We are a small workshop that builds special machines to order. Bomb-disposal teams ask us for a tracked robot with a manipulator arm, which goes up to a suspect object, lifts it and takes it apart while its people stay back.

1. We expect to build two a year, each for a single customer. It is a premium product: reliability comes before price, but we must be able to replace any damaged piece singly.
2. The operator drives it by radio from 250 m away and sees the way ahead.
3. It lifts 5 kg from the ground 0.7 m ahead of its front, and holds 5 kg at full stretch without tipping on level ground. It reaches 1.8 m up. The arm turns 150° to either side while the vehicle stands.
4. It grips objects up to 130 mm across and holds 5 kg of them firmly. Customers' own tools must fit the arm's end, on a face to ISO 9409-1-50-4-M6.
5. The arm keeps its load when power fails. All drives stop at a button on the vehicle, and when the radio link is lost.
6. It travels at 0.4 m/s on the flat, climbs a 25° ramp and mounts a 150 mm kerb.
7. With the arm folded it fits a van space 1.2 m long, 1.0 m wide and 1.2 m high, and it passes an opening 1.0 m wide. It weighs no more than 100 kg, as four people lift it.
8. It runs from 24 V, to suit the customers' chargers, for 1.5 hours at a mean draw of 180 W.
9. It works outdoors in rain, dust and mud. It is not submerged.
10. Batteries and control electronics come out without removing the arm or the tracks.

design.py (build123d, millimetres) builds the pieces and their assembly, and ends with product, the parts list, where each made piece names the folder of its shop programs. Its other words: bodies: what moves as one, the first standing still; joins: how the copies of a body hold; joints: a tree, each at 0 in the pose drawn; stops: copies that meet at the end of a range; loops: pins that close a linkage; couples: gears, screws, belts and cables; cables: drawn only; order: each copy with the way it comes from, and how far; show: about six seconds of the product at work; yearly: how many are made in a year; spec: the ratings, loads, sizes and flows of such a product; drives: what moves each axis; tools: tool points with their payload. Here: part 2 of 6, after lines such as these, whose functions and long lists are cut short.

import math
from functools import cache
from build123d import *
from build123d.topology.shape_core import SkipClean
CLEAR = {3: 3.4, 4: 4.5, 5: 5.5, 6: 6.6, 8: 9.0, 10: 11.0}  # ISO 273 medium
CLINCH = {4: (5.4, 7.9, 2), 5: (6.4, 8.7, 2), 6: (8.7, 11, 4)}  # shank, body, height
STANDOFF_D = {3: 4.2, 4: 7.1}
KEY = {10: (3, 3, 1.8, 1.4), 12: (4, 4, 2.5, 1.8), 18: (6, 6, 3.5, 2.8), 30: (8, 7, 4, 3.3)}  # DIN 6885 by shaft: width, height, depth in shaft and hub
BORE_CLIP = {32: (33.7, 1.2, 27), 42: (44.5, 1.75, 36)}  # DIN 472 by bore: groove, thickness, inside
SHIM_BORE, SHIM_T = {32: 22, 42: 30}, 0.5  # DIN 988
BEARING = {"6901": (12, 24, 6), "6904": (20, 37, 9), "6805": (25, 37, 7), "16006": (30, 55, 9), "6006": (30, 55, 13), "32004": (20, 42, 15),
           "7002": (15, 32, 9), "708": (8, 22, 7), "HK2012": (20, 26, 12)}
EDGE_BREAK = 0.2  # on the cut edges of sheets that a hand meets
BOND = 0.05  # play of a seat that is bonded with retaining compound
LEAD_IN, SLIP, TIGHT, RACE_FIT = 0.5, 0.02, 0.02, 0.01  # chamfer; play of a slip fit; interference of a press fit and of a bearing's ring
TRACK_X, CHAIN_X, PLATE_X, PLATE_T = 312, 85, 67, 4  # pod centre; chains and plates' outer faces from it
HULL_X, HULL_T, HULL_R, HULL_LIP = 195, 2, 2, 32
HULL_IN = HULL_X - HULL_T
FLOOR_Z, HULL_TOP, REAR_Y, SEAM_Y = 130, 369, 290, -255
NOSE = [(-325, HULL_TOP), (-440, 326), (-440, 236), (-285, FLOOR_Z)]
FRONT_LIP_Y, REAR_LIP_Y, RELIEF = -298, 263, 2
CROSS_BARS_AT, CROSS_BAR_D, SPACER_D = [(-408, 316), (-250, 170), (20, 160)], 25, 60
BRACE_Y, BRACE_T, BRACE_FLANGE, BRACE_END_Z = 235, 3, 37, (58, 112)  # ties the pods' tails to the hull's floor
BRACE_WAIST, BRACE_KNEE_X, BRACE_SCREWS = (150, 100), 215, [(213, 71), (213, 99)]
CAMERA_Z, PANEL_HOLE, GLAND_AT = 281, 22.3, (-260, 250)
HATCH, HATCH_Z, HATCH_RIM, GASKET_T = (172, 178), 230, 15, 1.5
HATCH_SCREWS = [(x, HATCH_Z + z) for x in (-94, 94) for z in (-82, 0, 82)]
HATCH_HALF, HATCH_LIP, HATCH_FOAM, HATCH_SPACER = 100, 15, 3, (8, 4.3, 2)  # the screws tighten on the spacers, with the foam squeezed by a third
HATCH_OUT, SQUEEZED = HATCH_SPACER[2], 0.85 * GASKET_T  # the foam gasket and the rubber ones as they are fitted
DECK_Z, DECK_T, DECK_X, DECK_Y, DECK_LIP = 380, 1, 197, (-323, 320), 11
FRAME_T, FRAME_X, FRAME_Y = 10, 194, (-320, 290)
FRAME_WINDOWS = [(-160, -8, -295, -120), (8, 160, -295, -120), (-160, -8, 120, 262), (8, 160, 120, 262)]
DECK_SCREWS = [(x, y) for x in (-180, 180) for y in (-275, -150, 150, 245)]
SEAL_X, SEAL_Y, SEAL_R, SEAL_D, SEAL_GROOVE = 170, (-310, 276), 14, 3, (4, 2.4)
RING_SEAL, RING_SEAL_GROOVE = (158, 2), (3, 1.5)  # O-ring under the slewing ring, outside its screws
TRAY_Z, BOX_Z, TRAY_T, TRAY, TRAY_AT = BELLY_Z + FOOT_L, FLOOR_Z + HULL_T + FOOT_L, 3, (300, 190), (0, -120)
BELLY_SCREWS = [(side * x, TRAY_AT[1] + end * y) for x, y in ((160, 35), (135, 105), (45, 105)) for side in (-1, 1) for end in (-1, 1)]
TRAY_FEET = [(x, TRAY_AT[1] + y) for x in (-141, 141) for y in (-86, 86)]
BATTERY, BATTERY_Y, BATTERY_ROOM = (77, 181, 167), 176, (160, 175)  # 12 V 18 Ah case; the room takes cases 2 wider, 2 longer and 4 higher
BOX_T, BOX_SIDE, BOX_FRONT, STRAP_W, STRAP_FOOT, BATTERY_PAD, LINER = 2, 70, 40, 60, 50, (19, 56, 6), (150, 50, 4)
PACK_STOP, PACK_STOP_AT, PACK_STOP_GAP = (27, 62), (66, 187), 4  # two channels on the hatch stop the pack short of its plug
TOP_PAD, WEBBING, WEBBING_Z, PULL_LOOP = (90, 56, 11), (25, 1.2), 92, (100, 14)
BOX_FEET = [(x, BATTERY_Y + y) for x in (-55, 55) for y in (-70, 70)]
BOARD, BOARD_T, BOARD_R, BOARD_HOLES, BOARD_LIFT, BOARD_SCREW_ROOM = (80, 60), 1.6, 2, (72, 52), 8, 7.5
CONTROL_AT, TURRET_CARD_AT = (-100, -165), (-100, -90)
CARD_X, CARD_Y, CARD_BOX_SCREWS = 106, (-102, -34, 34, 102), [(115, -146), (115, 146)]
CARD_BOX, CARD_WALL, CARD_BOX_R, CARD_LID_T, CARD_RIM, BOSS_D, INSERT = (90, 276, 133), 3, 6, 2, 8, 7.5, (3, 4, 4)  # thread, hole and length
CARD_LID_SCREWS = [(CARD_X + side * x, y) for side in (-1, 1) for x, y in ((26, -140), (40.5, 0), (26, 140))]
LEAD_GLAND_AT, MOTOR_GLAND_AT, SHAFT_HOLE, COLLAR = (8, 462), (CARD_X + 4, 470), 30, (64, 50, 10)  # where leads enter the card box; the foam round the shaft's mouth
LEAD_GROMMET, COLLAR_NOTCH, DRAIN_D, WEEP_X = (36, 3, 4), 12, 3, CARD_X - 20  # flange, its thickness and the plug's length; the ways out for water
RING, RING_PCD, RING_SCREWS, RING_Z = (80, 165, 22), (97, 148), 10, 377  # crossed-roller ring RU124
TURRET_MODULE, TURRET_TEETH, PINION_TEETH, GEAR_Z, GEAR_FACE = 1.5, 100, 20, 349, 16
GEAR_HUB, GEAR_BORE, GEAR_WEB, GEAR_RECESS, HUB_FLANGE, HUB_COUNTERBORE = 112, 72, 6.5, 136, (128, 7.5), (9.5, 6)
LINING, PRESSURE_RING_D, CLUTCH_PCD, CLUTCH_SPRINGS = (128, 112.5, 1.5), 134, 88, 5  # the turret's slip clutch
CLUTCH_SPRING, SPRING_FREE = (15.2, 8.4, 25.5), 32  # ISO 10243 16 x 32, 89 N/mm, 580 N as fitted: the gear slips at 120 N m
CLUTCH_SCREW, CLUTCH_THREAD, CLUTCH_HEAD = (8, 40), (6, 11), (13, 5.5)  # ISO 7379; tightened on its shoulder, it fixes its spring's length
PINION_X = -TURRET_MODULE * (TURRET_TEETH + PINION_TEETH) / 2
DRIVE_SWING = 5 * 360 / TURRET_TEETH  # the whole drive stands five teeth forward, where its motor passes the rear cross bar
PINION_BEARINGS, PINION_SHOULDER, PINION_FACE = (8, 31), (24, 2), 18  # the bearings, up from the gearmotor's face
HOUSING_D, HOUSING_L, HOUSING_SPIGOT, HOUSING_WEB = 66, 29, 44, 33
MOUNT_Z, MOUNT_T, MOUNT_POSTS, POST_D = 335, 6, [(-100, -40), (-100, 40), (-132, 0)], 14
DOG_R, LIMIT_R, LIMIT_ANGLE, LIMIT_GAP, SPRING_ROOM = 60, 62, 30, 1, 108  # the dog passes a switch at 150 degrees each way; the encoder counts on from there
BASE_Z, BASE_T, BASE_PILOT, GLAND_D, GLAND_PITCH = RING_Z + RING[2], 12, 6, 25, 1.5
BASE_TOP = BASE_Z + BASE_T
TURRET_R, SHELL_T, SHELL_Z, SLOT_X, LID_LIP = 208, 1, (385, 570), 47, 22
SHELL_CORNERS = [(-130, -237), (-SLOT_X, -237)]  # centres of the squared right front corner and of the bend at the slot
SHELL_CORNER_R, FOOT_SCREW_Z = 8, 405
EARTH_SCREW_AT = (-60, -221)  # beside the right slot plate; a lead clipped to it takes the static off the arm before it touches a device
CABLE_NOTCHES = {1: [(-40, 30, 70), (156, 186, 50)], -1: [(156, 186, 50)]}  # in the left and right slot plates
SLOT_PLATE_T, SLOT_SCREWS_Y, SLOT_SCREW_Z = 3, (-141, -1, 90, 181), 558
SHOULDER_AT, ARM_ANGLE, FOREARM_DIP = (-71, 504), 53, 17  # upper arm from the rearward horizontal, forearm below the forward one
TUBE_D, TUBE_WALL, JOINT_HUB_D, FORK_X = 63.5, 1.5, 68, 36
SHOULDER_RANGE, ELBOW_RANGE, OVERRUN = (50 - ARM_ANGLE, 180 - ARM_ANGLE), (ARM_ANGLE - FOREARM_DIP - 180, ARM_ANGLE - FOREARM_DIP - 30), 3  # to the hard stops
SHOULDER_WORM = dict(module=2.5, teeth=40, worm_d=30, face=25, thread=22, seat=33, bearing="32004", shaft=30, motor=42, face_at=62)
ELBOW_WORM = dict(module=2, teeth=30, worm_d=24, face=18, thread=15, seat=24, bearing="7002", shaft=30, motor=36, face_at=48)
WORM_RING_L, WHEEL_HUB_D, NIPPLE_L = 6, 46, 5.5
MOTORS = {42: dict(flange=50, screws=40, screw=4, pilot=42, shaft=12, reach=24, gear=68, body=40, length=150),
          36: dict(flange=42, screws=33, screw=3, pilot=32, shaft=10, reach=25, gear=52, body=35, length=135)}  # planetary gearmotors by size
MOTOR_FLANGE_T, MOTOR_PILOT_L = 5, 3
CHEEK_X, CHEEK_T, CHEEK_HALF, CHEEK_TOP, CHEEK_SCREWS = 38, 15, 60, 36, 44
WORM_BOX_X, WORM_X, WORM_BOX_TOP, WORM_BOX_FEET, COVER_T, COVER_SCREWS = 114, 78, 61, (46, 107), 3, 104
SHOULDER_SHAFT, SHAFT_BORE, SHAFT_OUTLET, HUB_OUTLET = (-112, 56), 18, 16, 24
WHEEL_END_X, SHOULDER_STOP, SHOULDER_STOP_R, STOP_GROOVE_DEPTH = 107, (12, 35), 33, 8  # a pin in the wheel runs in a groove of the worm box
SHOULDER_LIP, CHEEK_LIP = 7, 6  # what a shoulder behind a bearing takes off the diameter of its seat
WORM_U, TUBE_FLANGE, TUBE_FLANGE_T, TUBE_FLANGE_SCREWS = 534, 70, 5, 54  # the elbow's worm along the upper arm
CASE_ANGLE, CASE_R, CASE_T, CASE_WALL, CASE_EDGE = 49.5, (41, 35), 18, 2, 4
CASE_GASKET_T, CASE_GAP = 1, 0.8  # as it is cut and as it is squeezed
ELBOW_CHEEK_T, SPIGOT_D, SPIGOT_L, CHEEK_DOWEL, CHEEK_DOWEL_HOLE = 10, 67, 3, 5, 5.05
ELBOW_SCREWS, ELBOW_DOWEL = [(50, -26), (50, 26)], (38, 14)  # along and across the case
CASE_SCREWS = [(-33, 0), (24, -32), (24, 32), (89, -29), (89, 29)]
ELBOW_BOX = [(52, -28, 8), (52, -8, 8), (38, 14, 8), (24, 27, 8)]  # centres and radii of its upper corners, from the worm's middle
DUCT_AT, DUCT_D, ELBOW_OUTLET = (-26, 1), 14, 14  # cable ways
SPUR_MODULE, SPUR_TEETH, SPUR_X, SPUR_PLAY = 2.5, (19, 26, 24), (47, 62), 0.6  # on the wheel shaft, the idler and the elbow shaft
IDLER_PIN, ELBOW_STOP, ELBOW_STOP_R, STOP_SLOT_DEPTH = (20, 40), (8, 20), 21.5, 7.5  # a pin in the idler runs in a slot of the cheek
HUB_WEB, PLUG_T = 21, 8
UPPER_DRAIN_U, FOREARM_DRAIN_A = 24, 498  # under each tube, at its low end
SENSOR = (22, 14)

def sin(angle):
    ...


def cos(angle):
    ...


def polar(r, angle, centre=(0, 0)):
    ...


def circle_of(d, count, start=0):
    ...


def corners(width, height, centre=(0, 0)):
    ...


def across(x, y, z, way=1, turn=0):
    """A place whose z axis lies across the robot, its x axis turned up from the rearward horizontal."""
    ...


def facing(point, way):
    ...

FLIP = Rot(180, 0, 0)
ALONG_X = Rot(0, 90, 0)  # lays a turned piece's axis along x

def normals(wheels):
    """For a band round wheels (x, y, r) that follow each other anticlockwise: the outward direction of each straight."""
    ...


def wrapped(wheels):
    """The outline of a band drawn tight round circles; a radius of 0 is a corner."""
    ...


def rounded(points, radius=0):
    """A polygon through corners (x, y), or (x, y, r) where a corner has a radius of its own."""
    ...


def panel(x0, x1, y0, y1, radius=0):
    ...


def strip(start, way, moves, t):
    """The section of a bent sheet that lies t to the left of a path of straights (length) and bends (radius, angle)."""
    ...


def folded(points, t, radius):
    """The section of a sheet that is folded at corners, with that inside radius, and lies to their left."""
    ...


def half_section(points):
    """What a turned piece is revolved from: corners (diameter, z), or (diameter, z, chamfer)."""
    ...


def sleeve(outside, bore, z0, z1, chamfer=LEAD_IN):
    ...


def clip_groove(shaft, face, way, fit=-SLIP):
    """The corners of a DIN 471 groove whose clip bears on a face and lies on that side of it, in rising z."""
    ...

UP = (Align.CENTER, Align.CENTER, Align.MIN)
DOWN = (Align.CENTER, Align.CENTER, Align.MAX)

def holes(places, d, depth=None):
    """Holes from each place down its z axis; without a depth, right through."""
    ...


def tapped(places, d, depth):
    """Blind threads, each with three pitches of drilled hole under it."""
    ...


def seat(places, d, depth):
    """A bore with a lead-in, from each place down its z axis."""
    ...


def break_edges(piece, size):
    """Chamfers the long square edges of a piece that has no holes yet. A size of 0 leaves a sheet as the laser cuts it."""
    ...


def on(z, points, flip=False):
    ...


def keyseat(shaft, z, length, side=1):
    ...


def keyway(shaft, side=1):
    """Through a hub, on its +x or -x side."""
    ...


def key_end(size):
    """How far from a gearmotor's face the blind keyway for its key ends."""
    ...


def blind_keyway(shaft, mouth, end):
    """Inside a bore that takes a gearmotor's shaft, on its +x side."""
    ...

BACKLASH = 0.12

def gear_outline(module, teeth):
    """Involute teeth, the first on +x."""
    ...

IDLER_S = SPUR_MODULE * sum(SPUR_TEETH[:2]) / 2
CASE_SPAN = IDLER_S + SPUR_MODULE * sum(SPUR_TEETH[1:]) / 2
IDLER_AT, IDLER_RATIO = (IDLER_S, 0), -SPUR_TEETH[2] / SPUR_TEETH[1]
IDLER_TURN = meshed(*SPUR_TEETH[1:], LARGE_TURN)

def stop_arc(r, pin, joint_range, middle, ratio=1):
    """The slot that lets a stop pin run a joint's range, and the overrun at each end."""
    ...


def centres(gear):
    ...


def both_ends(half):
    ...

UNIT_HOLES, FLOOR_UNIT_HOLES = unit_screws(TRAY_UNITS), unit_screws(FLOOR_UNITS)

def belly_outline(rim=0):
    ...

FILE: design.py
@cache
def make_left_side(edge=EDGE_BREAK):
    front, rear, foot, outer = FRONT_LIP_Y + RELIEF, REAR_LIP_Y - RELIEF, HULL_TOP - 7, HULL_R + HULL_T
    with BuildPart() as side:
        outline = [*NOSE, (REAR_Y, FLOOR_Z), (REAR_Y, HULL_TOP), (REAR_LIP_Y, HULL_TOP, 0), (REAR_LIP_Y, foot, 0), (FRONT_LIP_Y, foot, 0),
                   (FRONT_LIP_Y, HULL_TOP, 0)]
        extrude(Plane.YZ.offset(HULL_IN) * rounded(outline, outer), HULL_T)
        extrude(Plane.XZ.offset(-rear) * folded([(HULL_X, foot), (HULL_X, HULL_TOP), (HULL_X - HULL_LIP, HULL_TOP)], HULL_T, HULL_R), rear - front)
        break_edges(side, edge)
        holes([across(HULL_X, *at) for at in CROSS_BARS_AT], CROSS_BAR_D + 2 * BOND, HULL_T)
        holes([across(HULL_X, *GLAND_AT)], 16.3, HULL_T)
        holes(on(HULL_TOP, [at for at in DECK_SCREWS if at[0] > 0]), CLINCH[6][0], HULL_T)
    return side.part


def make_right_side(edge=EDGE_BREAK):
    with BuildPart() as side:
        add(make_left_side(edge))
        mirror(about=Plane.YZ, mode=Mode.REPLACE)
    return side.part


POD_FACE = TRACK_X - PLATE_X


def make_cross_bar():
    with BuildPart() as bar:
        revolve(sleeve(CROSS_BAR_D, 0, -POD_FACE, POD_FACE, 1))
        tapped(both_ends(POD_FACE), 10, 24)
    return bar.part


def make_pod_spacer():
    with BuildPart() as spacer:
        revolve(sleeve(SPACER_D, CROSS_BAR_D + 0.2, 0, POD_FACE - HULL_X, 1))
    return spacer.part


def make_tail_brace(edge=EDGE_BREAK):
    """Lies on its web; its flanges point forward along the pods' inner plates, between the chain's two runs."""
    (low, high), end = BRACE_END_Z, POD_FACE - 3 * BRACE_T
    half = [(*BRACE_WAIST, 30), (BRACE_KNEE_X, low, 20), (end, low), (end, high), (HULL_X + 5, high, 10), (HULL_X - 5, FLOOR_Z)]
    with BuildPart() as brace:
        extrude(rounded([*half, *[(-x, *rest) for x, *rest in half[::-1]]]), BRACE_T)
        for side in (-1, 1):
            bend = [(side * end, 0), (side * POD_FACE, 0), (side * POD_FACE, BRACE_FLANGE)][::side]
            extrude(Plane.XZ.offset(-high) * folded(bend, BRACE_T, BRACE_T), high - low)
        break_edges(brace, edge)
        holes([Pos(0, z, BRACE_Y - y) * ALONG_X for y, z in BRACE_SCREWS], CLEAR[8])
    return brace.part


HATCH_X, HATCH_HOLES = HATCH[0] / 2 + HATCH_RIM, [(x, z - HATCH_Z) for x, z in HATCH_SCREWS]


def make_hatch():
    """Its top and bottom edges are folded outward, and stay straight between the screws."""
    with BuildPart() as hatch:
        section = folded([(-HATCH_HALF, HATCH_LIP), (-HATCH_HALF, 0), (HATCH_HALF, 0), (HATCH_HALF, HATCH_LIP)], HULL_T, HULL_R)
        extrude(Plane.YZ * section, HATCH_X, both=True)
        holes(HATCH_HOLES, CLEAR[4])
    return hatch.part


def make_hatch_gasket():
    """Closed-cell EPDM foam."""
    flat = HATCH_HALF - HULL_R - HULL_T
    with BuildPart() as gasket:
        extrude(panel(-HATCH_X, HATCH_X, -flat, flat, 4), HATCH_FOAM)
        extrude(panel(-HATCH[0] / 2, HATCH[0] / 2, -HATCH[1] / 2, HATCH[1] / 2, 4), HATCH_FOAM, mode=Mode.SUBTRACT)
        holes(HATCH_HOLES, HATCH_SPACER[0])
    return gasket.part


PACK_STOP_DEPTH = REAR_Y + HATCH_OUT - BATTERY_Y - BATTERY[1] / 2 - PACK_STOP_GAP


def make_pack_stop():
    """Lies on its web; its legs are welded to the hatch."""
    x = PACK_STOP[0] / 2
    with BuildPart() as stop:
        extrude(Plane.XZ * folded([(-x, PACK_STOP_DEPTH), (-x, 0), (x, 0), (x, PACK_STOP_DEPTH)], HULL_T, HULL_R), PACK_STOP[1] / 2, both=True)
    return stop.part


def make_belly_plate(edge=EDGE_BREAK):
    with BuildPart() as plate:
        extrude(belly_outline(HATCH_RIM), HULL_T)
        break_edges(plate, edge)
        holes(BELLY_SCREWS + TRAY_FEET, CLEAR[4])
    return plate.part


def make_belly_gasket():
    with BuildPart() as gasket:
        extrude(belly_outline(HATCH_RIM) - belly_outline(), GASKET_T)
        holes(BELLY_SCREWS, CLEAR[4])
    return gasket.part


def foam_pad(length, width, t):
    with BuildPart() as pad:
        with BuildSketch():
            RectangleRounded(length, width, 6)
        extrude(amount=t)
    return pad.part


def make_battery_pad():
    return foam_pad(*BATTERY_PAD)


def make_battery_liner():
    return foam_pad(*LINER)


def make_strap_pad():
    return foam_pad(*TOP_PAD)


BOX_X = BATTERY_ROOM[0] / 2 + BOX_T


def make_battery_strap():
    x, top = BOX_X + BOX_T, BATTERY_ROOM[1] + BOX_T
    with BuildPart() as strap:
        extrude(Plane.XZ * folded([(x, STRAP_FOOT), (x, top), (-x, top), (-x, STRAP_FOOT)], BOX_T, BOX_T), STRAP_W / 2, both=True)
    return strap.part


def make_battery_box():
    """Open to the rear, where the batteries slide in."""
    x, front, rear, bend = BOX_X, -BATTERY[1] / 2, BATTERY[1] / 2, 2 * BOX_T
    with BuildPart() as box:
        walls = folded([(-x, BOX_SIDE), (-x, -BOX_T), (x, -BOX_T), (x, BOX_SIDE)], BOX_T, BOX_T)
        extrude(Plane.XZ.offset(-rear) * walls, rear - front - 2 * bend)
        extrude(Plane.YZ * folded([(front - BOX_T, BOX_FRONT), (front - BOX_T, -BOX_T), (front + 2 * bend, -BOX_T)], BOX_T, BOX_T), x - 10, both=True)
        holes(on(0, [(x, y - BATTERY_Y) for x, y in BOX_FEET]), STANDOFF_D[4], BOX_T)
    return box.part


HULL_BOARD_HOLES = corners(*BOARD_HOLES, CONTROL_AT) + corners(*BOARD_HOLES, TURRET_CARD_AT)
CARD_HOLES = [hole for y in CARD_Y for hole in corners(*BOARD_HOLES, (CARD_X, y))]


def make_electronics_tray():
    with BuildPart() as tray:
        with BuildSketch():
            with Locations(TRAY_AT):
                RectangleRounded(*TRAY, 6)
        extrude(amount=-TRAY_T)
        holes(TRAY_FEET, STANDOFF_D[4])
        holes(HULL_BOARD_HOLES, STANDOFF_D[3])
        holes(UNIT_HOLES, CLINCH[4][0])
    return tray.part


CARD_BOX_X, CARD_BOX_Y = (CARD_X - CARD_BOX[0] / 2, CARD_X + CARD_BOX[0] / 2), CARD_BOX[1] / 2
CARD_BOX_TOP, CARD_Z, CARD_EAR_T = BASE_TOP + CARD_BOX[2], BASE_TOP + BOARD_LIFT, 4
BOX_GLANDS = [across(CARD_BOX_X[0], *LEAD_GLAND_AT, -1), facing((MOTOR_GLAND_AT[0], CARD_BOX_Y, MOTOR_GLAND_AT[1]), (0, 1, 0))]


def card_box_outline(inset=0):
    return panel(CARD_BOX_X[0] + inset, CARD_BOX_X[1] - inset, inset - CARD_BOX_Y, CARD_BOX_Y - inset, max(CARD_BOX_R - inset, 2))


def make_card_box():
    """Keeps the weather off the arm's four servo cards; a grommet shuts it off from the shoulder shaft's mouth, and its floor weeps at both ends."""
    with BuildPart() as box:
        extrude(Plane.XY.offset(BASE_TOP) * card_box_outline(), CARD_BOX[2])
        for x, y in CARD_BOX_SCREWS:
            extrude(Plane.XY.offset(BASE_TOP) * wrapped([(x, y, 7), (x, y - math.copysign(14, y), 10)]), CARD_EAR_T, dir=(0, 0, 1))
        extrude(Plane.XY.offset(BASE_TOP + CARD_WALL) * card_box_outline(CARD_WALL), CARD_BOX[2], mode=Mode.SUBTRACT)
        with Locations(*on(CARD_Z, CARD_HOLES)):
            Cylinder(BOSS_D / 2, BOARD_LIFT - CARD_WALL, align=DOWN)
        with Locations(*on(CARD_BOX_TOP, CARD_LID_SCREWS)):
            Cylinder(BOSS_D / 2, 12, align=DOWN)
        holes(on(CARD_Z, CARD_HOLES) + on(CARD_BOX_TOP, CARD_LID_SCREWS), INSERT[1], INSERT[2] + 2)
        holes(on(BASE_TOP + CARD_EAR_T, CARD_BOX_SCREWS), CLEAR[4], CARD_EAR_T)
        holes(BOX_GLANDS, GLAND_D + 0.4, CARD_WALL)
        holes([across(CARD_BOX_X[0], *SHOULDER_AT, -1)], SHAFT_HOLE, CARD_WALL)
        holes([facing((WEEP_X, end * CARD_BOX_Y, BASE_TOP + CARD_WALL + DRAIN_D / 2 - 0.2), (0, end, 0)) for end in (-1, 1)], DRAIN_D, CARD_WALL + 1)
    return box.part


def card_lid_blank(t):
    extrude(panel(*CARD_BOX_X, -CARD_BOX_Y - 7, CARD_BOX_Y + 7, 16), t)
    holes(CARD_LID_SCREWS, CLEAR[3])


def make_card_lid():
    with BuildPart() as lid:
        card_lid_blank(CARD_LID_T)
    return lid.part


def make_card_gasket():
    with BuildPart() as gasket:
        card_lid_blank(GASKET_T)
        extrude(card_box_outline(CARD_RIM + 1), GASKET_T, mode=Mode.SUBTRACT)
    return gasket.part


def make_shaft_collar():
    """Foam between the cheek and the card box. What comes down the arm leaves by its notch, which points down."""
    with BuildPart() as collar:
        add(make_tube(*COLLAR))
        extrude(panel(-COLLAR_NOTCH / 2, COLLAR_NOTCH / 2, 0, COLLAR[0]), COLLAR[2], mode=Mode.SUBTRACT)
    return collar.part


def make_servo_card():
    with BuildPart() as board:
        with BuildSketch():
            RectangleRounded(*BOARD, BOARD_R)
        extrude(amount=BOARD_T)
        holes(corners(*BOARD_HOLES), 3.2)
    return board.part


def make_control_board():
    return make_servo_card()


def seal_line(out):
    return panel(-SEAL_X - out, SEAL_X + out, SEAL_Y[0] - out, SEAL_Y[1] + out, SEAL_R + out)


SWUNG = Rot(0, 0, DRIVE_SWING)
RING_INNER_SCREWS, RING_OUTER_SCREWS = (circle_of(d, RING_SCREWS, 90) for d in RING_PCD)
RING_SEAT, RING_RECESS, FRAME_BORE = RING[1] + 0.1, HULL_TOP + FRAME_T - RING_Z, 130
RING_FLOOR, RING_SEAL_MID = FRAME_T - RING_RECESS, sum(RING_SEAL)


def make_deck_frame():
    with BuildPart() as frame:
        extrude(panel(-FRAME_X, FRAME_X, *FRAME_Y, 6), FRAME_T)
        break_edges(frame, LEAD_IN)
        extrude([panel(*window, 15) for window in FRAME_WINDOWS], FRAME_T, mode=Mode.SUBTRACT)
        holes([(0, 0)], FRAME_BORE)
        seat(on(FRAME_T, [(0, 0)]), RING_SEAT, RING_RECESS)
        extrude(seal_line(SEAL_GROOVE[0] / 2) - seal_line(-SEAL_GROOVE[0] / 2), SEAL_GROOVE[1], mode=Mode.SUBTRACT)
        revolve(sleeve(RING_SEAL_MID + RING_SEAL_GROOVE[0], RING_SEAL_MID - RING_SEAL_GROOVE[0], RING_FLOOR - RING_SEAL_GROOVE[1], RING_FLOOR, 0),
                mode=Mode.SUBTRACT)
        holes(RING_OUTER_SCREWS, 5)
        holes([SWUNG * Pos(at) for at in MOUNT_POSTS], 6)
        holes(DECK_SCREWS, CLEAR[6])
    return frame.part


def make_deck(edge=EDGE_BREAK):
    bend = 2 * DECK_T + 1
    with BuildPart() as deck:
        sides = folded([(DECK_X, -DECK_LIP), (DECK_X, 0), (-DECK_X, 0), (-DECK_X, -DECK_LIP)], DECK_T, DECK_T)
        extrude(Plane.XZ.offset(-DECK_Y[1]) * sides, DECK_Y[1] - DECK_Y[0] - bend)
        extrude(Plane.YZ * folded([(DECK_Y[0] + bend, 0), (DECK_Y[0], 0), (DECK_Y[0], -DECK_LIP)], DECK_T, DECK_T), DECK_X - bend, both=True)
        break_edges(deck, edge)
        holes([(0, 0)], RING[1] + 3)
        holes(DECK_SCREWS, CLEAR[6])
    return deck.part


def make_deck_seal():
    with BuildPart() as cord:
        path = seal_line(0).outer_wire()
        with BuildSketch(Plane(path @ 0, z_dir=path % 0)):
            Circle(SEAL_D / 2)
        sweep(path=path)
    return cord.part


# ================================================================ turret
WEB_Z, LINING_T = GEAR_FACE - GEAR_WEB, LINING[2]
SPIGOT_Z, CLUTCH_SCREWS, CLUTCH_HOLE = WEB_Z - 0.5, circle_of(CLUTCH_PCD, CLUTCH_SPRINGS, 36), CLUTCH_SCREW[0] + 0.2  # close, as the screws drive the pressure ring
CLUTCH_SEAT_Z, DOG_AT = CLUTCH_SCREW[1] - CLUTCH_SPRING[2], polar(DOG_R, DRIVE_SWING)


def make_turret_gear():
    """A ring, gripped by its web between two linings."""
    with BuildPart() as gear:
        extrude(gear_outline(TURRET_MODULE, TURRET_TEETH), GEAR_FACE)
        holes([(0, 0)], GEAR_HUB)
        seat([FLIP], GEAR_RECESS, WEB_Z)
    return gear.part


def make_clutch_hub():
    """z = 0 is the gear's underside."""
    top, pilot, spigot, flange = RING_Z - GEAR_Z, RING[0] - 2 * SLIP, GEAR_HUB - 0.1, GEAR_FACE + LINING_T
    end, back = top + RING[2] + 5, flange + HUB_FLANGE[1]
    with BuildPart() as hub:
        revolve(half_section([(GEAR_BORE, SPIGOT_Z, LEAD_IN), (spigot, SPIGOT_Z, LEAD_IN), (spigot, flange), (HUB_FLANGE[0], flange), (HUB_FLANGE[0], back, LEAD_IN),
                              (GEAR_HUB, back), (GEAR_HUB, top, LEAD_IN), (pilot, top), (pilot, end, 1), (GEAR_BORE, end, LEAD_IN)]))
        holes(RING_INNER_SCREWS, CLEAR[5])
        holes(on(SPIGOT_Z, RING_INNER_SCREWS, True), *HUB_COUNTERBORE)
        holes(CLUTCH_SCREWS, CLUTCH_THREAD[0])
        holes(on(SPIGOT_Z, CLUTCH_SCREWS, True), CLUTCH_SCREW[0], CLUTCH_SEAT_Z - SPIGOT_Z)
    return hub.part


def make_pressure_ring():
    """It turns with the hub and carries the dog, so a slip moves neither the stop nor the switches' zero."""
    with BuildPart() as ring:
        Cylinder(PRESSURE_RING_D / 2, WEB_Z - LINING_T, align=UP)
        holes([(0, 0)], GEAR_BORE)
        holes(CLUTCH_SCREWS, CLUTCH_HOLE)
        holes([DOG_AT], 6)
    return ring.part


PINION_SEAT_Z = PINION_BEARINGS[1] + BEARING["6904"][2]
PINION_TEETH_Z, PINION_END = PINION_SEAT_Z + PINION_SHOULDER[1], MOTOR_PILOT_L + 1


def pinion_blank():
    """z = 0 is the gearmotor's face."""
    d, motor, top, root = BEARING["6904"][0], MOTORS[42], PINION_TEETH_Z + PINION_FACE, PINION_SHOULDER[0]
    journal, floor = d + RACE_FIT, motor["reach"] + 2
    return half_section([(0, floor), (motor["shaft"], floor), (motor["shaft"], PINION_END, LEAD_IN), (journal, PINION_END, LEAD_IN),
                         *clip_groove(d, PINION_BEARINGS[0], -1, RACE_FIT), (journal, PINION_SEAT_Z), (root, PINION_SEAT_Z), (root, top), (0, top)])


def make_turret_pinion():
    """Cut on a shaft that runs in two bearings of its own, so the gearmotor only turns it."""
    with BuildPart() as pinion:
        revolve(pinion_blank())
        blind_keyway(MOTORS[42]["shaft"], PINION_END, key_end(42))
        extrude(Plane.XY.offset(PINION_TEETH_Z) * gear_outline(TURRET_MODULE, PINION_TEETH), PINION_FACE)
    return pinion.part


def make_pinion_housing():
    """Clamped between the gearmotor and its plate; its spigot passes the tooth force into the plate."""
    (_, outside, width), pilot, spigot = BEARING["6904"], MOTORS[42]["pilot"], HOUSING_SPIGOT - 2 * SLIP
    race, low, high, recess = outside - RACE_FIT, PINION_BEARINGS[0] + width, PINION_BEARINGS[1], MOTOR_PILOT_L + 0.5
    with BuildPart() as housing:
        revolve(half_section([(pilot, 0, LEAD_IN), (HOUSING_D, 0, LEAD_IN), (HOUSING_D, HOUSING_L, LEAD_IN), (spigot, HOUSING_L), (spigot, PINION_SEAT_Z, LEAD_IN),
                              (race, PINION_SEAT_Z, LEAD_IN), (race, high), (HOUSING_WEB, high), (HOUSING_WEB, low), (race, low), (race, recess, LEAD_IN),
                              (pilot, recess)]))
        holes(motor_holes(42), CLEAR[4])
    return housing.part


def motor_holes(size, centre=(0, 0)):
    return corners(MOTORS[size]["screws"], MOTORS[size]["screws"], centre)


LIMITS_AT = [polar(LIMIT_R, 180 + side * LIMIT_ANGLE) for side in (-1, 1)]


def make_turret_motor_plate():
    with BuildPart() as plate:
        near, far, back = MOUNT_POSTS
        extrude(wrapped([(*back, 9), (*near, 9), (*LIMITS_AT[1], 10), (*LIMITS_AT[0], 10), (*far, 9)]), MOUNT_T)
        holes([(0, 0)], SPRING_ROOM)
        seat(on(0, [(PINION_X, 0)], True), HOUSING_SPIGOT, MOUNT_T)
        holes(motor_holes(42, (PINION_X, 0)), 4)
        holes([(-DOG_R, 0)], 6)
        holes(MOUNT_POSTS, CLEAR[6])
        holes(LIMITS_AT, 8)
    return plate.part


def make_motor_post():
    with BuildPart() as post:
        revolve(sleeve(POST_D, CLEAR[6], 0, HULL_TOP - MOUNT_Z - MOUNT_T))
    return post.part


def turret_wheels(inset=0):
    return [(0, 0, TURRET_R - inset), *[(*at, SHELL_CORNER_R - inset) for at in SHELL_CORNERS]]


FLANK_WAY, FRONT_WAY, SLOT_WAY = (angle % 360 for angle in normals(turret_wheels()))  # where the three flats face
SLOT_ANGLE = math.degrees(math.asin(SLOT_X / TURRET_R))


def on_shell(angle, along=0):
    """A foot screw's place, at an angle round the drum or along the flat that begins there."""
    return facing((*polar(along, angle + 90, polar(TURRET_R, angle)), FOOT_SCREW_Z), (cos(angle), sin(angle), 0))


LEFT_FOOT = [on_shell(SLOT_WAY, -30), on_shell(-38), on_shell(0), on_shell(38), on_shell(73)]
RIGHT_FOOT = [facing((-63, SHELL_CORNERS[0][1] - SHELL_CORNER_R, FOOT_SCREW_Z), (0, -1, 0)), on_shell(FLANK_WAY, 110), on_shell(180),
              on_shell(142), on_shell(107)]
CHEEK_FEET = [(CHEEK_X + CHEEK_T / 2, SHOULDER_AT[0] + side * CHEEK_SCREWS) for side in (-1, 1)]
BOX_FEET_AT = [(-x, SHOULDER_AT[0] + side * CHEEK_SCREWS) for x in WORM_BOX_FEET for side in (-1, 1)]
BASE_POCKETS, BASE_POCKET_D, BASE_POCKET_DEPTH = [polar(143, angle) for angle in (-40, 0, 40, 90, 130, 170)] + [(0, -160), (-100, -185)], 92, 8
BASE_RELIEF, FOOT_COUNTERBORE = (120, 172, 1.5), (11, 6.5)


def make_turret_base():
    with BuildPart() as base:
        extrude(wrapped(turret_wheels(SHELL_T)), BASE_T)
        seat([FLIP], RING[0], BASE_PILOT)
        holes([(0, 0)], GLAND_D)
        revolve(half_section([(BASE_RELIEF[0], 0), (BASE_RELIEF[1], 0), BASE_RELIEF[1:], BASE_RELIEF[::2]]), mode=Mode.SUBTRACT)
        holes(on(0, BASE_POCKETS, True), BASE_POCKET_D, BASE_POCKET_DEPTH)
        holes(RING_INNER_SCREWS, 5)
        holes(CHEEK_FEET + BOX_FEET_AT, CLEAR[6])
        holes(on(0, CHEEK_FEET + BOX_FEET_AT, True), *FOOT_COUNTERBORE)
        holes(CARD_BOX_SCREWS, 4)
        holes([EARTH_SCREW_AT], 8)
        tapped([Pos(0, 0, -BASE_Z) * at * Pos(0, 0, -SHELL_T) for at in LEFT_FOOT + RIGHT_FOOT], 4, 9)
    return base.part


def make_left_wall(edge=EDGE_BREAK):
    """Its two low ends close the foot of the slot."""
    start = polar(SHELL_CORNER_R, SLOT_WAY, SHELL_CORNERS[1])
    tangent = polar(TURRET_R, SLOT_WAY)
    flat, high = math.dist(start, tangent), (tangent[0] - SLOT_X) / cos(SLOT_WAY + 90)
    with BuildPart() as wall:
        foot = Plane.XY.offset(SHELL_Z[0])
        extrude(foot * strip(start, SLOT_WAY + 90, [flat, (TURRET_R, 450 + SLOT_ANGLE - 0.3 - SLOT_WAY)], SHELL_T), BASE_TOP - SHELL_Z[0])
        extrude(foot * strip(polar(-high, SLOT_WAY + 90, tangent), SLOT_WAY + 90, [high, (TURRET_R, 450 - SLOT_ANGLE - SLOT_WAY)], SHELL_T),
                SHELL_Z[1] - SHELL_Z[0])
        break_edges(wall, edge)
        holes([at * Pos(0, 0, 1) for at in LEFT_FOOT], CLEAR[4], 4)
    return wall.part


def make_right_wall(edge=EDGE_BREAK):
    flank = math.dist(polar(TURRET_R, FLANK_WAY), polar(SHELL_CORNER_R, FLANK_WAY, SHELL_CORNERS[0]))
    moves = [(TURRET_R, FLANK_WAY - 90 - SLOT_ANGLE), flank, (SHELL_CORNER_R, FRONT_WAY - FLANK_WAY), math.dist(*SHELL_CORNERS)]
    with BuildPart() as wall:
        extrude(Plane.XY.offset(SHELL_Z[0]) * strip(polar(TURRET_R, 90 + SLOT_ANGLE), 180 + SLOT_ANGLE, moves, SHELL_T), SHELL_Z[1] - SHELL_Z[0])
        break_edges(wall, edge)
        holes([at * Pos(0, 0, 1) for at in RIGHT_FOOT], CLEAR[4], 4)
    return wall.part


SLOT_FRONT, SLOT_REAR = {1: -200, -1: -240}, 197  # how far lid lips and slot plates reach, on the left (1) and on the right


def slot_screws(side):
    return [(y, SLOT_SCREW_Z) for y in (SLOT_FRONT[side] + 17, *SLOT_SCREWS_Y)]


def shell_lid(side, edge):
    top, fold = SHELL_Z[1] + SHELL_T, SLOT_X + 4 * SHELL_T
    with BuildPart() as lid:
        extrude(Plane.XY.offset(SHELL_Z[1]) * wrapped(turret_wheels()), SHELL_T)
        split(bisect_by=Plane.YZ.offset(side * fold), keep=Keep.TOP if side > 0 else Keep.BOTTOM)
        lip = [(side * fold, top), (side * SLOT_X, top), (side * SLOT_X, top - LID_LIP)][::side]
        extrude(Plane.XZ.offset(-SLOT_REAR) * folded(lip, SHELL_T, SHELL_T), SLOT_REAR - SLOT_FRONT[side])
        break_edges(lid, edge)
        holes([across(side * SLOT_X, *at, -side) for at in slot_screws(side)], CLEAR[3], SHELL_T)
    return lid.part


def make_left_lid(edge=EDGE_BREAK):
    return shell_lid(1, edge)


def make_right_lid(edge=EDGE_BREAK):
    return shell_lid(-1, edge)


SHOULDER_H = SHOULDER_AT[1] - BASE_TOP


def cheek_outline(out=0):
    return wrapped([(-CHEEK_HALF - out, -SHOULDER_H, 0), (CHEEK_HALF + out, -SHOULDER_H, 0), (CHEEK_HALF - 25, -28, 25 + out),
                    (0, 0, CHEEK_TOP + out), (25 - CHEEK_HALF, -28, 25 + out)])


def slot_plate(side):
    front, foot, top = SLOT_FRONT[side] + 2, BASE_TOP + 1, SHELL_Z[1] - 2
    with BuildPart() as plate:
        with BuildSketch():
            add(rounded([(front, top), (front, top - LID_LIP), (front + 38, foot), (SLOT_REAR, foot), (SLOT_REAR, top)], 2))
            add(Pos(*SHOULDER_AT) * cheek_outline(2), mode=Mode.SUBTRACT)
            for y0, y1, height in CABLE_NOTCHES[side]:
                add(panel(y0, y1, BASE_Z, foot + height, 8), mode=Mode.SUBTRACT)
        extrude(amount=SLOT_PLATE_T)
        holes(slot_screws(side), CLEAR[3])
    return plate.part


def make_left_slot_plate():
    return slot_plate(1)


def make_right_slot_plate():
    return slot_plate(-1)


# ================================================================ shoulder
def shoulder_bearing_seat(place):
    _, outside, width = BEARING["6006"]
    seat([place], outside - RACE_FIT, width)
    holes([place], outside - SHOULDER_LIP)


def make_shoulder_cheek():
    with BuildPart() as cheek:
        extrude(cheek_outline(), CHEEK_T)
        shoulder_bearing_seat(FLIP)
        tapped([facing((side * CHEEK_SCREWS, -SHOULDER_H, CHEEK_T / 2), (0, -1, 0)) for side in (-1, 1)], 6, 13)
    return cheek.part


def clip_face(gear):
    """Where the circlip begins that holds a worm's near bearing, its ring and its shim."""
    return gear["seat"] + BEARING[gear["bearing"]][2] + WORM_RING_L + SHIM_T

def worm_bore(gear, mouth):
    """The blind bore for a worm with both its bearings, the circlip's groove, and the gearmotor's threads round its mouth."""
    _, outside, width = BEARING[gear["bearing"]]
    depth, motor, (groove, t, _) = gear["face_at"] + gear["seat"] + width, MOTORS[gear["motor"]], BORE_CLIP[outside]
    seat([mouth], outside, depth)
    holes([mouth], outside - SHOULDER_LIP, depth + 2.5)
    holes([mouth * Pos(0, 0, clip_face(gear) + t - gear["face_at"])], groove, t + 0.1)
    tapped([mouth * Pos(x, y) for x, y in motor_holes(gear["motor"])], motor["screw"], 3 * motor["screw"] + 0.5)


def wheel_room(gear):
    return math.ceil(gear["module"] * (gear["teeth"] + 3) + 3)


WHEEL_ROOM_FLOOR = WORM_X - SHOULDER_WORM["face"] / 2 - 3.5
SHOULDER_NIPPLE = Pos(SHOULDER_WORM["face_at"], 0, -WORM_X) * ALONG_X
SHOULDER_STOP_ARC = stop_arc(SHOULDER_STOP_R, SHOULDER_STOP[0], SHOULDER_RANGE, 270)
SHOULDER_STOP_AT = polar(SHOULDER_STOP_R, 90 - ARM_ANGLE - sum(SHOULDER_RANGE) / 2)  # on the wheel


def make_worm_box():
    """z is the robot's x; the right cheek is part of it."""
    gear, half = SHOULDER_WORM, SHOULDER_WORM["face_at"]
    with BuildPart() as box:
        extrude(Plane.XY.offset(-CHEEK_X) * cheek_outline(), -CHEEK_T)
        outline = rounded([(-half, -SHOULDER_H), (half, -SHOULDER_H), (half, WORM_BOX_TOP, 10), (-half, WORM_BOX_TOP, 10)])
        extrude(Plane.XY.offset(-WORM_BOX_X) * outline, WORM_BOX_X - CHEEK_X - CHEEK_T)
        shoulder_bearing_seat(Pos(0, 0, -CHEEK_X))
        holes([Pos(0, 0, -WORM_BOX_X) * FLIP], wheel_room(gear), WORM_BOX_X - WHEEL_ROOM_FLOOR)
        extrude(Plane.XY.offset(-WHEEL_ROOM_FLOOR) * SHOULDER_STOP_ARC, STOP_GROOVE_DEPTH, mode=Mode.SUBTRACT)
        worm_bore(gear, Pos(half, -centres(gear), -WORM_X) * ALONG_X)
        holes([SHOULDER_NIPPLE], 6, 12)
        tapped(on(-WORM_BOX_X, corners(COVER_SCREWS, COVER_SCREWS), True), 4, 9)
        tapped([facing((y - SHOULDER_AT[0], -SHOULDER_H, x), (0, -1, 0)) for x, y in BOX_FEET_AT], 6, 13)
    return box.part


def make_worm_box_cover():
    with BuildPart() as cover:
        with BuildSketch():
            RectangleRounded(2 * WORM_BOX_TOP, 2 * WORM_BOX_TOP, 10)
        extrude(amount=COVER_T)
        holes(corners(COVER_SCREWS, COVER_SCREWS), CLEAR[4])
        holes([(0, 0)], SENSOR[0] + 0.2)
    return cover.part


def worm_sizes(gear):
    """Tip, root and neck diameters, and the worm's two ends."""
    root = gear["worm_d"] - 2.5 * gear["module"]
    return gear["worm_d"] + 2 * gear["module"], root, math.ceil(root - 1), -gear["seat"] - BEARING[gear["bearing"]][2], gear["face_at"] - 4


def worm_gap(gear, r):
    """The width of a worm's groove at radius r."""
    return math.pi * gear["module"] / 2 + BACKLASH + 2 * (r - gear["worm_d"] / 2) * sin(20) / cos(20)


def worm_journals(gear):
    """The near bearing is pressed on at the bench. The far one can't pass the wheel and waits in the box: its journal slides in, and is bonded."""
    bore = BEARING[gear["bearing"]][0]
    return bore + RACE_FIT, bore - SLIP


def worm_blank(gear):
    tip, _, neck, start, end = worm_sizes(gear)
    (near, far), seat_at, thread, motor = worm_journals(gear), gear["seat"], gear["thread"], MOTORS[gear["motor"]]
    side = [(tip, thread, gear["module"]), (neck, thread), (neck, seat_at)]
    floor = gear["face_at"] - motor["reach"] - 2
    return half_section([(0, start), (far, start, 2 * LEAD_IN), (far, -seat_at), *[(p[0], -p[1], *p[2:]) for p in side[::-1]], *side, (near, seat_at),
                         (near, end, LEAD_IN), (motor["shaft"], end, LEAD_IN), (motor["shaft"], floor), (0, floor)])


def worm(gear):
    """One right-hand start; its groove passes +x at z = 0."""
    tip, root, neck, *_, end = worm_sizes(gear)
    lead, radii = math.pi * gear["module"], (root / 2, tip / 2 + 0.3)
    with BuildPart() as turn:
        section = rounded([(r, side * worm_gap(gear, r) / 2) for side in (-1, 1) for r in radii[::side]])
        sweep(Plane.XZ * section, Edge.make_helix(lead, lead, gear["worm_d"] / 2), is_frenet=True)
    with BuildPart() as thread:
        revolve(half_section([(0, -gear["thread"]), (tip, -gear["thread"], gear["module"]), (tip, gear["thread"], gear["module"]), (0, gear["thread"])]))
        for k in range(-4, 4):
            if -gear["thread"] - 1.5 * lead < k * lead < gear["thread"] + lead / 2:
                add(Pos(0, 0, k * lead) * turn.part, mode=Mode.SUBTRACT, clean=False)
    with BuildPart() as shaft:
        revolve(worm_blank(gear))
        Cylinder(tip, 2 * gear["thread"], mode=Mode.SUBTRACT)
        blind_keyway(MOTORS[gear["motor"]]["shaft"], end, gear["face_at"] - key_end(gear["motor"]))
        add(thread.part, clean=False)
    return shaft.part


def make_shoulder_worm():
    return worm(SHOULDER_WORM)


def make_elbow_worm():
    return worm(ELBOW_WORM)


def wheel_gap(gear, z):
    """The gap between two teeth of a worm wheel, z from its middle: all that its hob sweeps as the two roll together."""
    m, pitch_r, a = gear["module"], gear["module"] * gear["teeth"] / 2, centres(gear)
    hob_r, rim = gear["worm_d"] / 2 + 1.25 * m, pitch_r + 1.5 * m
    root = a - math.sqrt(hob_r**2 - z**2) + 0.02

    def flank(r, side):
        def cut_at(angle):
            height = a - r * math.cos(angle)
            half = (math.pi * m - worm_gap(gear, math.hypot(height, z))) / 2 + BACKLASH
            thread = side * half + m / 2 * math.atan2(z, height)
            return side * (angle - (r * math.sin(angle) - thread) / pitch_r)

        reach = math.acos(root / r)
        return Vector(*polar(r, side * math.degrees(max(cut_at(reach * k / 50) for k in range(-50, 51)))), z)

    right, left = ([flank(root + (rim + 0.3 - root) * (k / 6) ** 1.5, side) for k in range(7)] for side in (-1, 1))
    return Wire([Edge.make_spline(right), Edge.make_line(right[-1], left[-1]), Edge.make_spline(left[::-1]), Edge.make_line(left[0], right[0])])


def worm_wheel(gear, hub, keys):
    """Throated, right-handed, with a tooth on +x. hub: where it begins and ends; keys: the sides that have a keyway."""
    m, half, pitch_r = gear["module"], gear["face"] / 2, gear["module"] * gear["teeth"] / 2
    gap = Solid.make_loft([wheel_gap(gear, (half + 0.2) * k / 3) for k in range(-3, 4)])
    with BuildPart() as wheel:
        with BuildSketch(Plane.XZ):
            add(panel(0, pitch_r + 1.5 * m, -half, half))
            with Locations((centres(gear), 0)):
                Circle(gear["worm_d"] / 2 - m, mode=Mode.SUBTRACT)
        revolve()
        with PolarLocations(0, gear["teeth"], 180 / gear["teeth"]):
            add(gap, mode=Mode.SUBTRACT, clean=False)
        revolve(half_section([(0, hub[0]), (WHEEL_HUB_D, hub[0]), (WHEEL_HUB_D, hub[1] - 1), (KEYED_LAND, hub[1] - 1), (KEYED_LAND, hub[1]), (0, hub[1])]))
        seat([Pos(0, 0, hub[1])], gear["shaft"] - SLIP - TIGHT, 100)
        for side in keys:
            keyway(gear["shaft"], side)
    return wheel.part


BEARING_LAND, KEYED_LAND = 37.5, 35  # what bears on the inner ring of a 6006 or a 16006; on a keyed hub, whose keyway runs right through it
SHOULDER_BEARING_X = CHEEK_X + BEARING["6006"][2]
SHOULDER_STOP_Z = WORM_X - WHEEL_ROOM_FLOOR + STOP_GROOVE_DEPTH - 0.5 - SHOULDER_STOP[1]


def make_shoulder_wheel():
    with BuildPart() as wheel:
        add(worm_wheel(SHOULDER_WORM, (WORM_X - WHEEL_END_X, WORM_X - SHOULDER_BEARING_X), (1, -1)))
        holes([SHOULDER_STOP_AT], SHOULDER_STOP[0] - TIGHT)
    return wheel.part


def make_elbow_wheel():
    return worm_wheel(ELBOW_WORM, (-ELBOW_WORM["face"] / 2, FORK_X), (1,))


def worm_ring(gear):
    """Keeps the shim and the circlip clear of the bearing's cage."""
    _, outside, width = BEARING[gear["bearing"]]
    with BuildPart() as ring:
        revolve(sleeve(outside - 0.1, outside - SHOULDER_LIP, gear["seat"] + width, gear["seat"] + width + WORM_RING_L, 0.3))
    return ring.part


def make_shim(gear):
    """Chosen on assembly to leave the worm 0.02 to 0.05 of end play."""
    outside = BEARING[gear["bearing"]][1]
    return make_tube(outside - 0.1, SHIM_BORE[outside], SHIM_T)


def make_bore_clip(gear):
    groove, t, inside = BORE_CLIP[BEARING[gear["bearing"]][1]]
    return make_clip(inside, t, groove, 5)


def make_shoulder_worm_ring():
    return worm_ring(SHOULDER_WORM)


def make_elbow_worm_ring():
    return worm_ring(ELBOW_WORM)


SHOULDER_HUB_KEY, SHOULDER_WHEEL_KEY = (0, 63), (1 - WORM_X, 50)  # middle and length
SHOULDER_WHEEL_SEAT = (SHOULDER_WHEEL_KEY[0], SHOULDER_WHEEL_KEY[1] + KEY[SHOULDER_WORM["shaft"]][0])  # square-ended keys bear over their whole length
MAGNET, MAGNET_SEAT, MAGNET_OUT = (6, 3), 6.1, 2  # it stands out of the steel, toward its sensor


def make_shoulder_shaft():
    """The hub's key lies on +x, the cables leave it toward -x."""
    d, (right, left) = SHOULDER_WORM["shaft"], SHOULDER_SHAFT
    with BuildPart() as shaft:
        revolve(half_section([(0, right), (d - SLIP, right, 1), *clip_groove(d, -WHEEL_END_X, -1), *clip_groove(d, SHOULDER_BEARING_X, 1), (d - SLIP, left, 1),
                              (SHAFT_BORE, left, LEAD_IN), (SHAFT_BORE, -12), (0, -12)]))
        keyseat(d, *SHOULDER_HUB_KEY)
        for side in (1, -1):
            keyseat(d, *SHOULDER_WHEEL_SEAT, side)
        holes([ALONG_X], SHAFT_OUTLET, d)
        holes([Pos(0, 0, right) * FLIP], MAGNET_SEAT, MAGNET[1] - MAGNET_OUT)
    return shaft.part


def make_shoulder_hub():
    d = SHOULDER_WORM["shaft"]
    side = [(JOINT_HUB_D, FORK_X, LEAD_IN), (KEYED_LAND, FORK_X), (KEYED_LAND, CHEEK_X), (d, CHEEK_X, LEAD_IN)]
    with BuildPart() as hub:
        revolve(half_section([*[(p[0], -p[1], *p[2:]) for p in side[::-1]], *side]))
        keyway(d)
        holes([ALONG_X], HUB_OUTLET, JOINT_HUB_D)
    return hub.part


def coped_tube(length, drain):
    """Along x, from a saddle that sits on a joint's hub; its drain lies on -y."""
    with BuildPart() as tube:
        with BuildSketch(Plane.YZ):
            Circle(TUBE_D / 2)
            Circle(TUBE_D / 2 - TUBE_WALL, mode=Mode.SUBTRACT)
        extrude(amount=length)
        holes([(0, 0)], JOINT_HUB_D)
        holes([facing((drain, -TUBE_D / 2, 0), (0, -1, 0))], DRAIN_D, 2 * TUBE_WALL)
    return tube.part


ELBOW_BOX_U = WORM_U - ELBOW_WORM["face_at"]


def make_upper_tube():
    return coped_tube(ELBOW_BOX_U - TUBE_FLANGE_T, UPPER_DRAIN_U)


def make_tube_flange():
    with BuildPart() as flange:
        with BuildSketch():
            RectangleRounded(TUBE_FLANGE, TUBE_FLANGE, 6)
        extrude(amount=-TUBE_FLANGE_T)
        holes([(0, 0)], TUBE_D - 2 * TUBE_WALL)
        holes(corners(TUBE_FLANGE_SCREWS, TUBE_FLANGE_SCREWS), CLEAR[5])
    return flange.part


# ================================================================ elbow
CASE_AT = Location((0, -centres(ELBOW_WORM), 0), CASE_ANGLE)  # the wheel's axis on the elbow box, x toward the elbow's axis
CHEEK_OUT = FORK_X + ELBOW_CHEEK_T
CASE_OUT = CHEEK_OUT + CASE_GAP + CASE_T
ELBOW_BEARING_X = FORK_X + BEARING["16006"][2]
IDLER_PIN_Z, IDLER_PIN_SEAT = SPUR_X[1] - IDLER_PIN[1], IDLER_PIN[0] - 2 * TIGHT
ELBOW_NIPPLE = facing((0, -centres(ELBOW_WORM) - CASE_R[0], 0), (0, -1, 0))
ELBOW_STOP_ARC = Pos(IDLER_AT) * stop_arc(ELBOW_STOP_R, ELBOW_STOP[0], ELBOW_RANGE, 0, IDLER_RATIO)
ELBOW_STOP_AT = polar(ELBOW_STOP_R, -IDLER_RATIO * sum(ELBOW_RANGE) / 2 - IDLER_TURN)  # on the idler
ELBOW_STOP_Z = CHEEK_OUT - STOP_SLOT_DEPTH + 0.5
GEAR_ROOMS = [((s, 0), SPUR_MODULE * (teeth + 2) + 2 * SPUR_PLAY) for s, teeth in zip((0, IDLER_S, CASE_SPAN), SPUR_TEETH)]


def case_outline(radii):
    return wrapped([(0, 0, radii[0]), (CASE_SPAN, 0, radii[1])])


def elbow_box_outline():
    foot, wheel = -ELBOW_WORM["face_at"], -centres(ELBOW_WORM)
    return wrapped([(0, wheel, CASE_R[0]), *ELBOW_BOX, (foot, TUBE_FLANGE / 2, 0), (foot, wheel, 0)])


def make_elbow_box():
    """x runs along the upper arm from the worm's middle, z is the robot's x."""
    gear, mouth = ELBOW_WORM, Pos(-ELBOW_WORM["face_at"], 0, 0) * Rot(0, -90, 0)
    with BuildPart() as box:
        extrude(elbow_box_outline(), FORK_X, both=True)
        break_edges(box, LEAD_IN)
        seat([CASE_AT * end for end in both_ends(FORK_X)], SPIGOT_D, FORK_X)
        worm_bore(gear, mouth)
        tapped([mouth * Pos(x, y) for x, y in corners(TUBE_FLANGE_SCREWS, TUBE_FLANGE_SCREWS)], 5, 12.5)
        for end in both_ends(FORK_X):
            tapped([CASE_AT * end * Pos(at) for at in ELBOW_SCREWS], 6, 11)
        seat([CASE_AT * Pos(*IDLER_AT, FORK_X)], IDLER_PIN_SEAT, FORK_X - IDLER_PIN_Z)
        holes([CASE_AT * FLIP * Pos(*ELBOW_DOWEL, FORK_X)], CHEEK_DOWEL - TIGHT, 8)
        holes([ELBOW_NIPPLE], 6, 12)
        window = CASE_AT * Pos(*IDLER_AT, -FORK_X)
        holes([window * FLIP], IDLER_PIN[0], FORK_X + DUCT_AT[0] + DUCT_D / 2)
        holes([mouth * Pos(DUCT_AT)], DUCT_D, window.position.X + gear["face_at"])
    return box.part


def make_elbow_cheek():
    """z = 0 lies on the elbow box. The hole for the idler's pin passes the cables on the right."""
    _, outside, width = BEARING["16006"]
    with BuildPart() as cheek:
        extrude(case_outline(CASE_R), ELBOW_CHEEK_T)
        revolve(half_section([(0, 0), (SPIGOT_D - 2 * SLIP, 0), (SPIGOT_D - 2 * SLIP, -SPIGOT_L, LEAD_IN), (0, -SPIGOT_L)]))
        seat([Pos(0, 0, -SPIGOT_L) * FLIP], outside - RACE_FIT, width + SPIGOT_L)
        seat([Pos(CASE_SPAN, 0) * FLIP], outside - RACE_FIT, width)
        holes([(0, 0), (CASE_SPAN, 0)], outside - CHEEK_LIP)
        holes(ELBOW_SCREWS, CLEAR[6])
        holes(on(ELBOW_CHEEK_T, ELBOW_SCREWS), *FOOT_COUNTERBORE)
        holes([ELBOW_DOWEL], CHEEK_DOWEL_HOLE)
        holes([IDLER_AT], IDLER_PIN[0] + SLIP)
        extrude(Plane.XY.offset(ELBOW_CHEEK_T) * ELBOW_STOP_ARC, -STOP_SLOT_DEPTH, mode=Mode.SUBTRACT)
        tapped(on(ELBOW_CHEEK_T, CASE_SCREWS), 3, 7)
    return cheek.part


def make_elbow_case():
    with BuildPart() as case:
        extrude(case_outline(CASE_R), CASE_T)
        fillet(case.edges().group_by(Axis.Z)[-1], CASE_EDGE)
        for at, d in GEAR_ROOMS:
            holes(on(0, [at], True), d, CASE_T - CASE_WALL)
        holes(CASE_SCREWS, CLEAR[3])
    return case.part


def make_case_gasket():
    with BuildPart() as gasket:
        extrude(case_outline(CASE_R), CASE_GASKET_T)
        for at, d in GEAR_ROOMS:
            holes([at], d)
        holes(CASE_SCREWS, CLEAR[3])
    return gasket.part


def spur_gear(teeth):
    extrude(Plane.XY.offset(SPUR_X[0]) * gear_outline(SPUR_MODULE, teeth), SPUR_X[1] - SPUR_X[0])


IDLER_BOSS, IDLER_ENDS = 32, (CHEEK_OUT + 0.2, CASE_OUT - CASE_WALL - 0.2)


def make_elbow_idler():
    """Runs on a needle bearing, between the cheek and the case."""
    with BuildPart() as idler:
        spur_gear(SPUR_TEETH[1])
        revolve(sleeve(IDLER_BOSS, 0, *IDLER_ENDS, 0))
        seat([Pos(0, 0, IDLER_ENDS[0]) * FLIP], BEARING["HK2012"][1] - TIGHT, CASE_T)
        holes([ELBOW_STOP_AT], ELBOW_STOP[0] - TIGHT)
    return idler.part


WHEEL_KEY = (10.5, 36)
HUB_KEY = (FORK_X - 1 - HUB_WEB / 2, 20)
HUB_SEAT_L = HUB_KEY[1] + KEY[ELBOW_WORM["shaft"]][0]
ELBOW_SHAFT_END = -ELBOW_BEARING_X - 5


def geared_end(d):
    return [(d - SLIP, ELBOW_BEARING_X), (BEARING_LAND, ELBOW_BEARING_X), (BEARING_LAND, SPUR_X[1]), (0, SPUR_X[1])]


def make_wheel_shaft():
    """Its pinion is cut on it."""
    d = ELBOW_WORM["shaft"]
    with BuildPart() as shaft:
        revolve(half_section([(0, -CHEEK_OUT), (d - SLIP, -CHEEK_OUT, 1), *geared_end(d)]))
        spur_gear(SPUR_TEETH[0])
        keyseat(d, *WHEEL_KEY)
        holes([Pos(0, 0, -CHEEK_OUT) * FLIP], MAGNET_SEAT, MAGNET[1] - MAGNET_OUT)
    return shaft.part


def make_wheel_spacer():
    with BuildPart() as spacer:
        revolve(sleeve(BEARING_LAND, ELBOW_WORM["shaft"] + 0.1, -FORK_X, -ELBOW_WORM["face"] / 2))
    return spacer.part


def make_elbow_shaft():
    """Its gear is cut on it; the cables leave it toward -x."""
    d = ELBOW_WORM["shaft"]
    with BuildPart() as shaft:
        revolve(half_section([(0, 8), (SHAFT_BORE, 8), (SHAFT_BORE, ELBOW_SHAFT_END, LEAD_IN), (d - SLIP, ELBOW_SHAFT_END, 1), *clip_groove(d, -ELBOW_BEARING_X, -1),
                              *geared_end(d)]))
        spur_gear(SPUR_TEETH[2])
        for side in (1, -1):
            keyseat(d, HUB_KEY[0], HUB_SEAT_L, side)
        holes([ALONG_X], ELBOW_OUTLET, d)
    return shaft.part


HUB_ROOM, PLUG_SEAT = JOINT_HUB_D - 10, (JOINT_HUB_D - 7, PLUG_T + 0.5)
